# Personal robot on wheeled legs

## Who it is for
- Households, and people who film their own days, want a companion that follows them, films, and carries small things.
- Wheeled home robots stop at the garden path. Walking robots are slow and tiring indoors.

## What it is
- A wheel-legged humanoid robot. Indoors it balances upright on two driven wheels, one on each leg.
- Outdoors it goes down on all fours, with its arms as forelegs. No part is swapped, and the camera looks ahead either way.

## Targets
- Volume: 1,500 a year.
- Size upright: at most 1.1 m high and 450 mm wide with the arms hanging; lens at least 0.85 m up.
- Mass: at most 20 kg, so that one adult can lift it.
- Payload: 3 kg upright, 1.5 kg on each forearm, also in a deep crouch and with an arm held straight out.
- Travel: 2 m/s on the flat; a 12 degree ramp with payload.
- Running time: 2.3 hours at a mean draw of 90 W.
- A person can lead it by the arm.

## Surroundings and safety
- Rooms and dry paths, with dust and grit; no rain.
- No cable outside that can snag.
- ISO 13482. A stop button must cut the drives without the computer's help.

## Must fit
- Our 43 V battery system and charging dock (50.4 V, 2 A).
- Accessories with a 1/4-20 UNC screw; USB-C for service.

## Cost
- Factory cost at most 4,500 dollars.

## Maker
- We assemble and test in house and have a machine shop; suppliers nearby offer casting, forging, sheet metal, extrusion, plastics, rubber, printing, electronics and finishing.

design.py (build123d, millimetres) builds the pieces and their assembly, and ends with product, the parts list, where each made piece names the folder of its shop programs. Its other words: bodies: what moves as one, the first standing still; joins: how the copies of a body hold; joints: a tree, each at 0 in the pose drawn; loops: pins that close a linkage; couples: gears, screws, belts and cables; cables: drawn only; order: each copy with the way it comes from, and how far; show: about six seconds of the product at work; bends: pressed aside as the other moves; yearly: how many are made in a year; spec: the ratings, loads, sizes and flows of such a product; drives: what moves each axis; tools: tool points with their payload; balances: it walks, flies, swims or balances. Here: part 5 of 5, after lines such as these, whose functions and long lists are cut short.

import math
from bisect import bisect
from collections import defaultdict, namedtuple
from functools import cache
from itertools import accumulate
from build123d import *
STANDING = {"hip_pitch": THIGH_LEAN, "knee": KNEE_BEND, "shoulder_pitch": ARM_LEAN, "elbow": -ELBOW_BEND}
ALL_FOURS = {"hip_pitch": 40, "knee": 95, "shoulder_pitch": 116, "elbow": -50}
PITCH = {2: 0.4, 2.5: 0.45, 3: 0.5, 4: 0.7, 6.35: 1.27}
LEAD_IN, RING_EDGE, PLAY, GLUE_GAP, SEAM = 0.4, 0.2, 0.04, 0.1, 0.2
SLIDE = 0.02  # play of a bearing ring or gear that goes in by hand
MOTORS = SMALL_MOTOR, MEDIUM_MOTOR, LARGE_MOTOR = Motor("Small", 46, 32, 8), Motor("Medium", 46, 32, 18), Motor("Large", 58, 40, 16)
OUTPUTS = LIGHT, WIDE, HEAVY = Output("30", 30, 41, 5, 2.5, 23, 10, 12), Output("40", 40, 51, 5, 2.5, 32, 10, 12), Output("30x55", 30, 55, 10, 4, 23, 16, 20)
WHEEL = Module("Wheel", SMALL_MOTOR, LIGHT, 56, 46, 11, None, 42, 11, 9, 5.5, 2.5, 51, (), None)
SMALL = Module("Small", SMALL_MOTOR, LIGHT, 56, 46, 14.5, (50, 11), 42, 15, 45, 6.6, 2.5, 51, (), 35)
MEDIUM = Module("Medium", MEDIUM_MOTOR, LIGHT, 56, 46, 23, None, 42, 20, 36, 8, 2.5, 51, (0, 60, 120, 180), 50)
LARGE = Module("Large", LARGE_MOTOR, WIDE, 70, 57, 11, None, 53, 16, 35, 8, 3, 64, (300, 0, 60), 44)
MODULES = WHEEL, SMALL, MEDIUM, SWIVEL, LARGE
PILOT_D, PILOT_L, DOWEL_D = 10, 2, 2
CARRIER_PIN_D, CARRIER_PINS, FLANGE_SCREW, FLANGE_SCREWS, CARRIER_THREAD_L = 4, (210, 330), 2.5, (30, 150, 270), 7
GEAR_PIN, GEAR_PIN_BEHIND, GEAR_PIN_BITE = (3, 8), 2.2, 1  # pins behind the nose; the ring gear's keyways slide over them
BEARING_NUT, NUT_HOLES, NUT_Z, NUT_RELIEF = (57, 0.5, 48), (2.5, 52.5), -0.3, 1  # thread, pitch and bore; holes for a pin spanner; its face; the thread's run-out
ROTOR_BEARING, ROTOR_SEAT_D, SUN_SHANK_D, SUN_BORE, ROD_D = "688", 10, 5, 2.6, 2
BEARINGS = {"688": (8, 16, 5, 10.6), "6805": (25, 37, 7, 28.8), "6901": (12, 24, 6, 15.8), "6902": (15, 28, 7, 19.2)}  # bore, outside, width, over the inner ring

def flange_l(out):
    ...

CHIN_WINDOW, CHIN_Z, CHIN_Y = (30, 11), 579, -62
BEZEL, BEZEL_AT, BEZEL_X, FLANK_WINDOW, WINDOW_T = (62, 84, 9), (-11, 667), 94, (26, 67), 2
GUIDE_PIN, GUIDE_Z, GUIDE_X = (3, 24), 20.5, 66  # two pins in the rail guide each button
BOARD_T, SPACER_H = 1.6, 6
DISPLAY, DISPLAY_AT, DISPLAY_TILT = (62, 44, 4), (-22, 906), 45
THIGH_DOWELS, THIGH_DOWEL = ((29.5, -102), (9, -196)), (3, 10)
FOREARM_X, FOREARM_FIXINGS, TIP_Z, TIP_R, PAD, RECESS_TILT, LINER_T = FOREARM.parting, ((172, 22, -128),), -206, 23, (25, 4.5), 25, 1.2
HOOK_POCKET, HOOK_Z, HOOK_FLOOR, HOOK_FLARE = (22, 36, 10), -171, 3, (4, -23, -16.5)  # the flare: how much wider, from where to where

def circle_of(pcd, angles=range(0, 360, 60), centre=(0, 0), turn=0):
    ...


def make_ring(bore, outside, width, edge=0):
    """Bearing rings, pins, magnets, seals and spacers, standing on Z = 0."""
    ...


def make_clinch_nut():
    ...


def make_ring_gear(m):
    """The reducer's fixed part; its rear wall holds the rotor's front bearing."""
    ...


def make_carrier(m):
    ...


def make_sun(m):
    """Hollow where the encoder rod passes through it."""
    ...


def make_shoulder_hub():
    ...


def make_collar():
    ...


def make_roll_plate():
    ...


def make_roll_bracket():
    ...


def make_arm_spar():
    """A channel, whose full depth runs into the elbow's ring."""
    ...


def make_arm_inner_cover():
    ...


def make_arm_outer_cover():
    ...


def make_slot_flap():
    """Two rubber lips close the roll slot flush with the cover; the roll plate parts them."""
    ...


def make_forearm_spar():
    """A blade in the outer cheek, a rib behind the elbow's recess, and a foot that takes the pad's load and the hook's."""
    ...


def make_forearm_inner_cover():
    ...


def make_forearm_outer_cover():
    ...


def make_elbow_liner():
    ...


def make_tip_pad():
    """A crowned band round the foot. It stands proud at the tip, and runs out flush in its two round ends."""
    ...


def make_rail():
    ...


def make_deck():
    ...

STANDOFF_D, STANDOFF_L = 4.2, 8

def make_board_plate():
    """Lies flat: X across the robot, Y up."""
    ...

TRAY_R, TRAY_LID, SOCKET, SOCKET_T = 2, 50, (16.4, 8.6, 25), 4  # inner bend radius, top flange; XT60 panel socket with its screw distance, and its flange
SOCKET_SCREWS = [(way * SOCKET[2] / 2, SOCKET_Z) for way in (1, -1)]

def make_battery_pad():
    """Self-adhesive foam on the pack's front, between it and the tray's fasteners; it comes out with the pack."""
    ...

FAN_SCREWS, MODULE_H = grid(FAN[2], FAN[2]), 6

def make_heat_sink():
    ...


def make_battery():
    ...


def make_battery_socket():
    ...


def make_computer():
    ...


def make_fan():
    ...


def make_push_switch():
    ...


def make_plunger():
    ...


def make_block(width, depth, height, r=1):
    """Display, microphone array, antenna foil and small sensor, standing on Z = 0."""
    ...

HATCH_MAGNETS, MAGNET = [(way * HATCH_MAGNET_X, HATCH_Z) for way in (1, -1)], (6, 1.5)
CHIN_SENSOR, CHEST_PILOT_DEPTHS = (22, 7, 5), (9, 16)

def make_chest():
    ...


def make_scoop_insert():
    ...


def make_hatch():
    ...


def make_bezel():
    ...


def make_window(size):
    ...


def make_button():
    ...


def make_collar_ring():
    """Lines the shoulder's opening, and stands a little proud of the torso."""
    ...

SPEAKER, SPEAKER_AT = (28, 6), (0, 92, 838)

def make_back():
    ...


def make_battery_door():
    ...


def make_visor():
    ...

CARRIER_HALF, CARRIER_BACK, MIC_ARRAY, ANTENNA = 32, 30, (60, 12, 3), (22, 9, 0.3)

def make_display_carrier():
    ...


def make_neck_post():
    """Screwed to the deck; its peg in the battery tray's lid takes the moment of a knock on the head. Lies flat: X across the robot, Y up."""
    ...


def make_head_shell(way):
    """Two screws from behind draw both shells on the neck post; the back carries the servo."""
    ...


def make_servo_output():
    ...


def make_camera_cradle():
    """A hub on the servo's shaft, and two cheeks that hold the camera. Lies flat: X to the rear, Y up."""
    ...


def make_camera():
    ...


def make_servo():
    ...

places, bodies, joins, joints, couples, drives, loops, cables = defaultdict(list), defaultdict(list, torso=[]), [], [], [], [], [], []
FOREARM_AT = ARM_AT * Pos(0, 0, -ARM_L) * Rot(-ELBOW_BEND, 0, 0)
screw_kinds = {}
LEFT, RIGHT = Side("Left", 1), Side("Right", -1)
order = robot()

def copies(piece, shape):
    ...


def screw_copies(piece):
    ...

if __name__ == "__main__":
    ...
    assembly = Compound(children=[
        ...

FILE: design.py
        *copies("Battery socket", make_battery_socket()),  # Battery socket
        *copies("Battery pad", make_battery_pad()),  # Battery pad
        *copies("Clinch nut", make_clinch_nut()),  # Clinch nut
        *copies("Deck", make_deck()),  # Deck
        *copies("Right rail", make_rail(-1)),  # Right rail
        *copies("Power switch", make_push_switch()),  # Power switch
        *copies("Power plunger", make_plunger()),  # Power plunger
        *copies("Board plate", make_board_plate()),  # Board plate
        *copies("Computer", make_computer()),  # Computer
        *copies("Heat sink", make_heat_sink()),  # Heat sink
        *copies("Fan", make_fan()),  # Fan
        *copies("Display carrier", make_display_carrier()),  # Display carrier
        *copies("Display", make_block(*DISPLAY)),  # Display
        *copies("Microphone array", make_block(*MIC_ARRAY)),  # Microphone array
        *copies("Antenna", make_block(*ANTENNA)),  # Antenna
        *copies("Chest", make_chest()),  # Chest
        *copies("Hatch", make_hatch()),  # Hatch
        *copies("Scoop insert", make_scoop_insert()),  # Scoop insert
        *copies("Chin window", make_window(CHIN_WINDOW)),  # Chin window
        *copies("Chin sensor", make_block(*CHIN_SENSOR)),  # Chin sensor
        *copies("Left bezel", make_bezel()),  # Left bezel
        *copies("Flank window", make_window(FLANK_WINDOW)),  # Flank window
        *copies("Right bezel", make_bezel(-1)),  # Right bezel
        *copies("Left collar ring", make_collar_ring()),  # Left collar ring
        *copies("Right collar ring", make_collar_ring(-1)),  # Right collar ring
        *copies("Hatch magnet", make_ring(0, *MAGNET)),  # Hatch magnet
        *copies("Left button", make_button()),  # Left button
        *copies("Right button", make_button(-1)),  # Right button
        *copies("Visor", make_visor()),  # Visor
        *copies("Neck post", make_neck_post()),  # Neck post
        *copies("Head back", make_head_shell(1)),  # Head back
        *copies("Head window", make_head_shell(-1)),  # Head window
        *copies("Camera cradle", make_camera_cradle()),  # Camera cradle
        *copies("Servo case", make_servo()),  # Servo case
        *copies("Servo output", make_servo_output()),  # Servo output
        *copies("Camera", make_camera()),  # Camera
        *copies("Left shoulder hub", make_shoulder_hub()),  # Left shoulder hub
        *copies("Left collar", make_collar()),  # Left collar
        *copies("Reducer 45 ring gear", make_ring_gear(SMALL)),  # Reducer 45 ring gear
        *copies("Reducer 45 carrier", make_carrier(SMALL)),  # Reducer 45 carrier
        *copies("Reducer 45 sun", make_sun(SMALL)),  # Reducer 45 sun
        *copies("Encoder rod 35", make_ring(0, ROD_D - SLIDE, SMALL.rod_l, RING_EDGE)),  # Encoder rod 35
        *copies("Roll plate", make_roll_plate()),  # Roll plate
        *copies("Left arm spar", make_arm_spar()),  # Left arm spar
        *copies("Left roll bracket", make_roll_bracket()),  # Left roll bracket
        *copies("Left arm inner cover", make_arm_inner_cover()),  # Left arm inner cover
        *copies("Left arm outer cover", make_arm_outer_cover()),  # Left arm outer cover
        *copies("Left forearm spar", make_forearm_spar()),  # Left forearm spar
        *copies("Left forearm inner cover", make_forearm_inner_cover()),  # Left forearm inner cover
        *copies("Left forearm outer cover", make_forearm_outer_cover()),  # Left forearm outer cover
        *copies("Elbow liner", make_elbow_liner()),  # Elbow liner
        *copies("Left slot flap", make_slot_flap()),  # Left slot flap
        *copies("Right slot flap", make_slot_flap(-1)),  # Right slot flap
        *copies("Tip pad", make_tip_pad()),  # Tip pad
        *copies("Right shoulder hub", make_shoulder_hub(-1)),  # Right shoulder hub
        *copies("Right collar", make_collar(-1)),  # Right collar
        *copies("Right arm spar", make_arm_spar(-1)),  # Right arm spar
        *copies("Right roll bracket", make_roll_bracket(-1)),  # Right roll bracket
        *copies("Right arm inner cover", make_arm_inner_cover(-1)),  # Right arm inner cover
        *copies("Right arm outer cover", make_arm_outer_cover(-1)),  # Right arm outer cover
        *copies("Right forearm spar", make_forearm_spar(-1)),  # Right forearm spar
        *copies("Right forearm inner cover", make_forearm_inner_cover(-1)),  # Right forearm inner cover
        *copies("Right forearm outer cover", make_forearm_outer_cover(-1)),  # Right forearm outer cover
        *copies("Back", make_back()),  # Back
        *copies("Speaker", make_ring(0, *SPEAKER)),  # Speaker
        *copies("Battery", make_battery()),  # Battery
        *copies("Battery door", make_battery_door()),  # Battery door
        *screw_copies("Countersunk screw M2.5x6"),  # Countersunk screw M2.5x6
        *screw_copies("Countersunk screw M2.5x10"),  # Countersunk screw M2.5x10
        *screw_copies("Countersunk screw M2.5x12"),  # Countersunk screw M2.5x12
        *screw_copies("Countersunk screw M2.5x20"),  # Countersunk screw M2.5x20
        *screw_copies("Countersunk screw M4x8"),  # Countersunk screw M4x8
        *screw_copies("Countersunk screw M4x10"),  # Countersunk screw M4x10
        *screw_copies("Countersunk screw M4x12"),  # Countersunk screw M4x12
        *screw_copies("Countersunk screw M4x14"),  # Countersunk screw M4x14
        *screw_copies("Countersunk screw M4x16"),  # Countersunk screw M4x16
        *screw_copies("Countersunk screw M4x20"),  # Countersunk screw M4x20
        *screw_copies("Cap screw M2x6"),  # Cap screw M2x6
        *screw_copies("Cap screw M2.5x12"),  # Cap screw M2.5x12
        *screw_copies("Cap screw M2.5x16"),  # Cap screw M2.5x16
        *screw_copies("Cap screw M3x12"),  # Cap screw M3x12
        *screw_copies("Cap screw M3x25"),  # Cap screw M3x25
        *screw_copies("Cap screw M3x30"),  # Cap screw M3x30
        *screw_copies("Cap screw M4x14"),  # Cap screw M4x14
        *screw_copies("Button screw M3x6"),  # Button screw M3x6
        *screw_copies("Button screw M3x8"),  # Button screw M3x8
        *screw_copies("Button screw M3x10"),  # Button screw M3x10
        *screw_copies("Button screw M3x12"),  # Button screw M3x12
        *screw_copies("Button screw M4x14"),  # Button screw M4x14
        *screw_copies("Button screw M4x30"),  # Button screw M4x30
        *screw_copies("Tapping screw 2.2x13"),  # Tapping screw 2.2x13
        *screw_copies("Tapping screw 2.9x9.5"),  # Tapping screw 2.9x9.5
    ])


def made(folder, material, finish):
    return {"folder": folder, "material": material, "finish": finish}


def bought(name, grams, finish, **more):
    return {"bought": name, "grams": grams, "finish": finish, **more}


def thread(d, start, end, male=False):
    return {"male": male, "d": d, "pitch": PITCH[d], "from": start, "to": end}


def carrier_threads(m):
    front = -flange_l(m.out)
    return {"threads": [thread(FLANGE_SCREW, (*spot, front), (*spot, front - CARRIER_THREAD_L)) for spot in circle_of(m.out.pcd, FLANGE_SCREWS)]}


def nut_thread(male):
    return {"threads": [{"male": male, "d": BEARING_NUT[0], "pitch": BEARING_NUT[1], "from": (0, 0, NUT_Z), "to": (0, 0, NUT_RELIEF * (not male) - HEAVY.head)}]}


ALLOY, STRONG_ALLOY, STEEL = "aluminium 6061-T6", "aluminium 7075-T6", "alloy steel 42CrMo4"
PALE, GREY, ANODISED = "#ece6e3 paint", "#77736f paint", "#26272b anodised"
pieces = {
    **{f"{m.name} housing": made(f"housing_{m.name.lower()}", ALLOY, ANODISED) | (nut_thread(False) if m.out is HEAVY else {}) for m in MODULES},
    "Bearing nut": made("bearing_nut", STRONG_ALLOY, "aluminium") | nut_thread(True),
    **{f"{motor.name} rotor shaft": made(f"rotor_shaft_{motor.name.lower()}", "stainless steel 303", "stainless steel") for motor in MOTORS},  # not magnetic, for the encoder's magnet inside it
    **{f"Output flange {out.name}": made(f"output_flange_{out.name}", STRONG_ALLOY, "aluminium") for out in OUTPUTS},
    **{f"End shield {motor.stator_d}": made(f"end_shield_{motor.stator_d}", ALLOY, "aluminium") for motor in (SMALL_MOTOR, LARGE_MOTOR)},
    **{name: made(name.lower().replace(" ", "_"), material, finish) for name, material, finish in (
        ("Module cover", "PA6-GF30", "black plastic"), ("Driver board", "FR4", "green plastic"), ("Power board", "FR4", "green plastic"), ("Motion board", "FR4", "green plastic"),
        ("Hip bracket", STRONG_ALLOY, "aluminium"), ("Idler cap", ALLOY, ANODISED), ("Idler plate", ALLOY, ANODISED), ("Crank pin", "bearing steel 100Cr6", "steel"), ("Knee rod", STRONG_ALLOY, "aluminium"),
        ("Knee lever", STEEL, "blackened steel"), ("Knee shaft", STEEL, "blackened steel"), ("Lever spacer", STEEL, "steel"), ("Rod pin", "bearing steel 100Cr6", "steel"),
        ("Crank", STEEL, "blackened steel"), ("Crank post", STEEL, "blackened steel"), ("Crank cheek", STRONG_ALLOY, "aluminium"), ("Knee cap", ALLOY, PALE), ("Rim", ALLOY, ANODISED),
        ("Tyre", "rubber NR", "#8b8582 rubber"), ("Hub cap", "PC-ABS", PALE), ("Roll plate", STRONG_ALLOY, "aluminium"), ("Tip pad", "rubber NR", "#8b8582 rubber"), ("Bulkhead", ALLOY, "aluminium"),
        ("Deck", ALLOY, "aluminium"), ("Board plate", "aluminium 5052-H32", "aluminium"), ("Battery tray", "aluminium 5052-H32", "aluminium"), ("Heat sink", "aluminium 6063-T6", "aluminium"),
        ("Charging contact", "brass C360", "brass"), ("Chest", "PC-ABS", PALE), ("Back", "PC-ABS", PALE), ("Battery door", "PC-ABS", PALE), ("Pelvis cover", "PC-ABS", GREY), ("Hatch", "PC-ABS", PALE),
        ("Scoop insert", "PC-ABS", "#4d525c plastic"), ("Neck post", "aluminium 5052-H32", "aluminium"), ("Display carrier", "PC-ABS", "grey plastic"), ("Head back", "PC", "#0a0a0c plastic"),
        ("Camera cradle", "PC-ABS", "black plastic"), ("Elbow liner", "PC-ABS", "#77736f plastic"), ("Battery pad", "foam", "black rubber"), ("Wheel seal", "felt", "#26272b felt"),
        ("Flank window", "acrylic", "#0a0a0c plastic"), ("Chin window", "acrylic", "#0a0a0c plastic"))},
    **{name: made(name.lower().replace(" ", "_"), "acrylic", "#0a0a0c plastic") for name in ("Visor", "Head window")},  # smoked like the sensors' windows: they look black, and display and camera see through
    **{f"{word} {name}": made(f"{word} {name}".lower().replace(" ", "_"), material, finish) for word in ("Left", "Right") for name, material, finish in (
        ("thigh inner plate", ALLOY, "aluminium"), ("thigh outer plate", ALLOY, ANODISED), ("shank spar", STRONG_ALLOY, ANODISED), ("shoulder hub", STRONG_ALLOY, "aluminium"),
        ("roll bracket", STRONG_ALLOY, "aluminium"), ("arm spar", STRONG_ALLOY, "aluminium"), ("forearm spar", STRONG_ALLOY, "aluminium"), ("rail", ALLOY, "aluminium"),
        ("collar ring", "PC-ABS", GREY),
        *[(f"{limb_name} {half} cover", "PC-ABS", PALE) for limb_name in ("thigh", "shank", "arm", "forearm") for half in ("inner", "outer")],
        ("hip cover", "PC-ABS", "#c4bdb6 paint"), ("collar", "PC-ABS", "#4d525c plastic"), ("bezel", "PC-ABS", PALE), ("button", "PC-ABS", PALE))},
    **{f"{word} slot flap": made(f"{word.lower()}_slot_flap", "rubber EPDM", "#ece6e3 rubber") | {"flexible": True} for word in ("Left", "Right")},
    **{name: {"bought": f"{standard} {'' if standard == 'TAPPING' else 'M'}{d:g}x{length:g}"} for name, (standard, d, length) in screw_kinds.items()},
    **{f"Bearing {size} {ring} ring": {"bought": f"BEARING {size}"} for size in BEARINGS for ring in ("inner", "outer")},
    **{f"Crossed roller {out.name} {ring} ring": bought(f"sealed crossed roller bearing {name}, {out.bore} x {out.outside} x {out.width}", grams, "steel")
       for out, name, masses in ((LIGHT, "RAU3005", (9, 12)), (WIDE, "RAU4005", (12, 15)), (HEAVY, "CRBH3010", (30, 90))) for ring, grams in zip(("inner", "outer"), masses)},
    **{f"Reducer {m.ratio} {part}": bought(f"planetary reducer set {m.gear_d} x {m.gear_l} mm, {m.ratio}:1 in {stages}, {'hollow' if m.rod_l else 'solid'} sun, greased", grams, "steel",
                                           **(carrier_threads(m) if part == "carrier" else {}))
       for m, stages, masses in ((MEDIUM, "two stages", (58, 115, 5)), (SMALL, "two stages", (46, 84, 4)), (WHEEL, "one stage", (36, 55, 4)), (LARGE, "two stages", (66, 165, 6)))
       for part, grams in zip(("ring gear", "carrier", "sun"), masses)},
    **{f"{motor.name} {part}": bought(f"frameless brushless motor {motor.stator_d} x {motor.stack}, rotor {motor.rotor_d}, 14 poles, 48 V, {torque}, with thermistor and terminal pins", grams, finish)
       for motor, torque, masses in zip(MOTORS, ("0.2 N m rated, 0.6 N m peak", "0.45 N m rated, 1.3 N m peak", "0.62 N m rated, 1.8 N m peak"), ((51, 29), (102, 64), (158, 76)))
       for part, finish, grams in zip(("stator", "rotor"), ("copper", "steel"), masses)},
    **{f"Encoder rod {m.rod_l}": bought(f"ground rod {ROD_D} e8 x {m.rod_l}, stainless A4, not magnetic", round(0.025 * m.rod_l, 1), "stainless steel") for m in MODULES if m.rod_l},
    **{name: {"bought": f"ISO2338 {d}x{length}"} for name, (d, length) in (("Output dowel", (DOWEL_D, LIGHT.dowel_l)), ("Long output dowel", (DOWEL_D, HEAVY.dowel_l)), ("Thigh dowel", THIGH_DOWEL), ("Guide pin", GUIDE_PIN))},
    "Thigh diamond pin": bought(f"diamond locating pin {THIGH_DOWEL[0]} x {THIGH_DOWEL[1]}, hardened, with a press shank", 0.4, "steel"),
    "Wave spring": bought("wave spring washer 15.8 x 13 x 0.15, 1 high", 0.1, "steel", material="spring steel", flexible=True),
    "Gear pin": {"bought": f"ISO2338 {GEAR_PIN[0]}x{GEAR_PIN[1]}"},
    "Rotor encoder magnet": bought("14-pole NdFeB ring magnet 22 x 14 x 1 on an aluminium hub, bore 8", 2.3, "steel"),
    "Output encoder magnet": bought("diametral NdFeB ring magnet 4 x 2 x 2", 0.15, "steel"),
    "Brake resistor": bought("wirewound resistor RH25 in an aluminium housing, 6.8 ohm 25 W", 14, "aluminium"),
    "Arm plug": bought("Micro-Fit 3.0 in-line plug and socket, 6-way, in a holder with two ears", 5, "black plastic"),
    "Head plug": bought("keyed in-line plugs and sockets for camera, servo and speaker, in a holder with two ears", 4, "black plastic"),
    "Hatch magnet": {"bought": f"MAGNET {MAGNET[0]}x{MAGNET[1]}"},
    "Needle bearing": bought("full-complement drawn cup needle bearing HN0808, 8 x 12 x 8", 3, "steel"),
    "Standoff": {"bought": f"STANDOFF M3x{STANDOFF_L}"},
    "Clinch nut": {"bought": "CLINCH M3"},
    "Board spacer": bought("male-female hexagon spacer M3 x 6", 1, "brass", threads=[thread(3, (0, 0, 0), (0, 0, -3), True), thread(3, (0, 0, SPACER_H), (0, 0, 0.8))]),
    "Battery": bought("lithium-ion battery pack 12S2P 43 V 5 Ah 215 Wh, 40 A, with protection board, fuse and thermistor", 1600, "#2b2d31 plastic"),
    "Battery socket": bought("XT60 panel connector 60 A, with brass nuts", 8, "yellow plastic", threads=[thread(2.5, (x, 0, 0), (x, 0, SOCKET_T)) for x, _ in SOCKET_SCREWS]),
    "Computer": bought("computer module on its carrier, 12 V 25 W, with Wi-Fi", 110, "green plastic", threads=[thread(3, (*spot, BOARD_T + MODULE_H), (*spot, 0)) for spot in FAN_SCREWS]),
    "Fan": bought("fan 40 x 10, 12 V 1.2 W", 15, "black plastic"),
    "Flank sensor": bought("stereo depth camera, 5 V 1.5 W", 40, "black plastic"),
    "Chin sensor": bought("time-of-flight distance sensor, 5 V 0.3 W", 2, "black plastic"),
    **{f"{word} {part}": bought(name, grams, "black plastic") for word, name in (("Stop", "latching stop push switch, two contacts normally closed, 60 V 1 A"), ("Power", "momentary push switch 60 V 1 A"))
       for part, grams in (("switch", 8), ("plunger", 1))},
    "Cable bush": bought("split rubber cable grommet for an 8 mm hole", 0.3, "black rubber", material="rubber NBR"),
    "USB socket": bought("USB-C panel socket", 3, "steel"),
    "Display": bought("2.8 inch display module, 5 V 1 W", 22, "black plastic"),
    "Microphone array": bought("four-microphone array, 5 V 0.1 W", 4, "green plastic"),
    "Antenna": bought("adhesive foil antenna 2.4 and 5 GHz", 0.5, "black plastic"),
    "Speaker": bought("speaker 28 mm, 4 ohm 3 W", 9, "black plastic"),
    "Camera": bought("4K camera module, 5 V 1 W", 8, "#101018 plastic"),
    **{name: bought("micro servo 8 mm, 5 V, 0.45 N m", grams, "black plastic") for name, grams in (("Servo case", 8), ("Servo output", 1))},
}

both = lambda **moves: {f"{word} {joint.replace('_', ' ')}": value for word in ("left", "right") for joint, value in moves.items()}
product = {
    "name": "Wheel-legged transformable personal robot",
    "yearly": 1500,  # a consumer robot in its first series: all covers are moulded, the frames still milled
    "pieces": pieces,
    "bodies": bodies,
    "joins": joins,  # glue on a bearing ring, gear or encoder rod is retaining compound, and pressed dowels and suns get it too, screws in metal get threadlocker, and the hatch sticks by its magnets
    "joints": joints,  # ranges are the controller's, which also keeps limb from limb: one leg alone toes in 32 degrees, and a hanging arm meets the thigh 6 degrees in
    "loops": loops,
    "couples": couples,  # planets and teeth of the bought reducers are left undrawn
    "drives": drives,
    "tools": [{"on": f"{side.word} forearm inner cover-1", "at": tuple(side.way((FOREARM_AT * Pos(FOREARM_X, 0, HOOK_Z)).position)), "payload_kg": 1.5} for side in (LEFT, RIGHT)],
    "balances": True,  # it has no brakes: before a normal stop it squats, reaches back and lowers itself onto all fours
    "bends": [[f"{side.word} slot flap-1", f"Roll plate-{count}"] for count, side in enumerate((LEFT, RIGHT), 1)],
    "cables": cables,
    "order": order,
    "show": [
        {"move": {**both(hip_pitch=-30, knee=55, shoulder_pitch=-55, elbow=-30, wheel=120), "camera flip": -70}, "seconds": 1.2},
        {"move": {**both(hip_pitch=12, knee=-25, shoulder_pitch=-20, shoulder_roll=65, elbow=-70, wheel=360), "camera flip": 0}, "seconds": 1.2},
        {"move": {**both(hip_swivel=20, shoulder_roll=10), "left shoulder pitch": -150, "left elbow": 10, "left wheel": 540, "right wheel": 180}, "seconds": 1.2},
        {"move": both(hip_swivel=0, shoulder_roll=0, wheel=600, **{joint: angle - STANDING[joint] for joint, angle in ALL_FOURS.items()}), "seconds": 1.5},
        {"move": both(hip_pitch=0, knee=0, shoulder_pitch=0, elbow=0, wheel=720), "seconds": 1.2},
    ],
    "spec": {"size": [382, None, 1000], "grams": 16000, "volts": 43, "watts": 90, "run_hours": 2.3, "mates": [["Bulkhead-1", "1/4-20"]]},  # watts: the mean draw
}
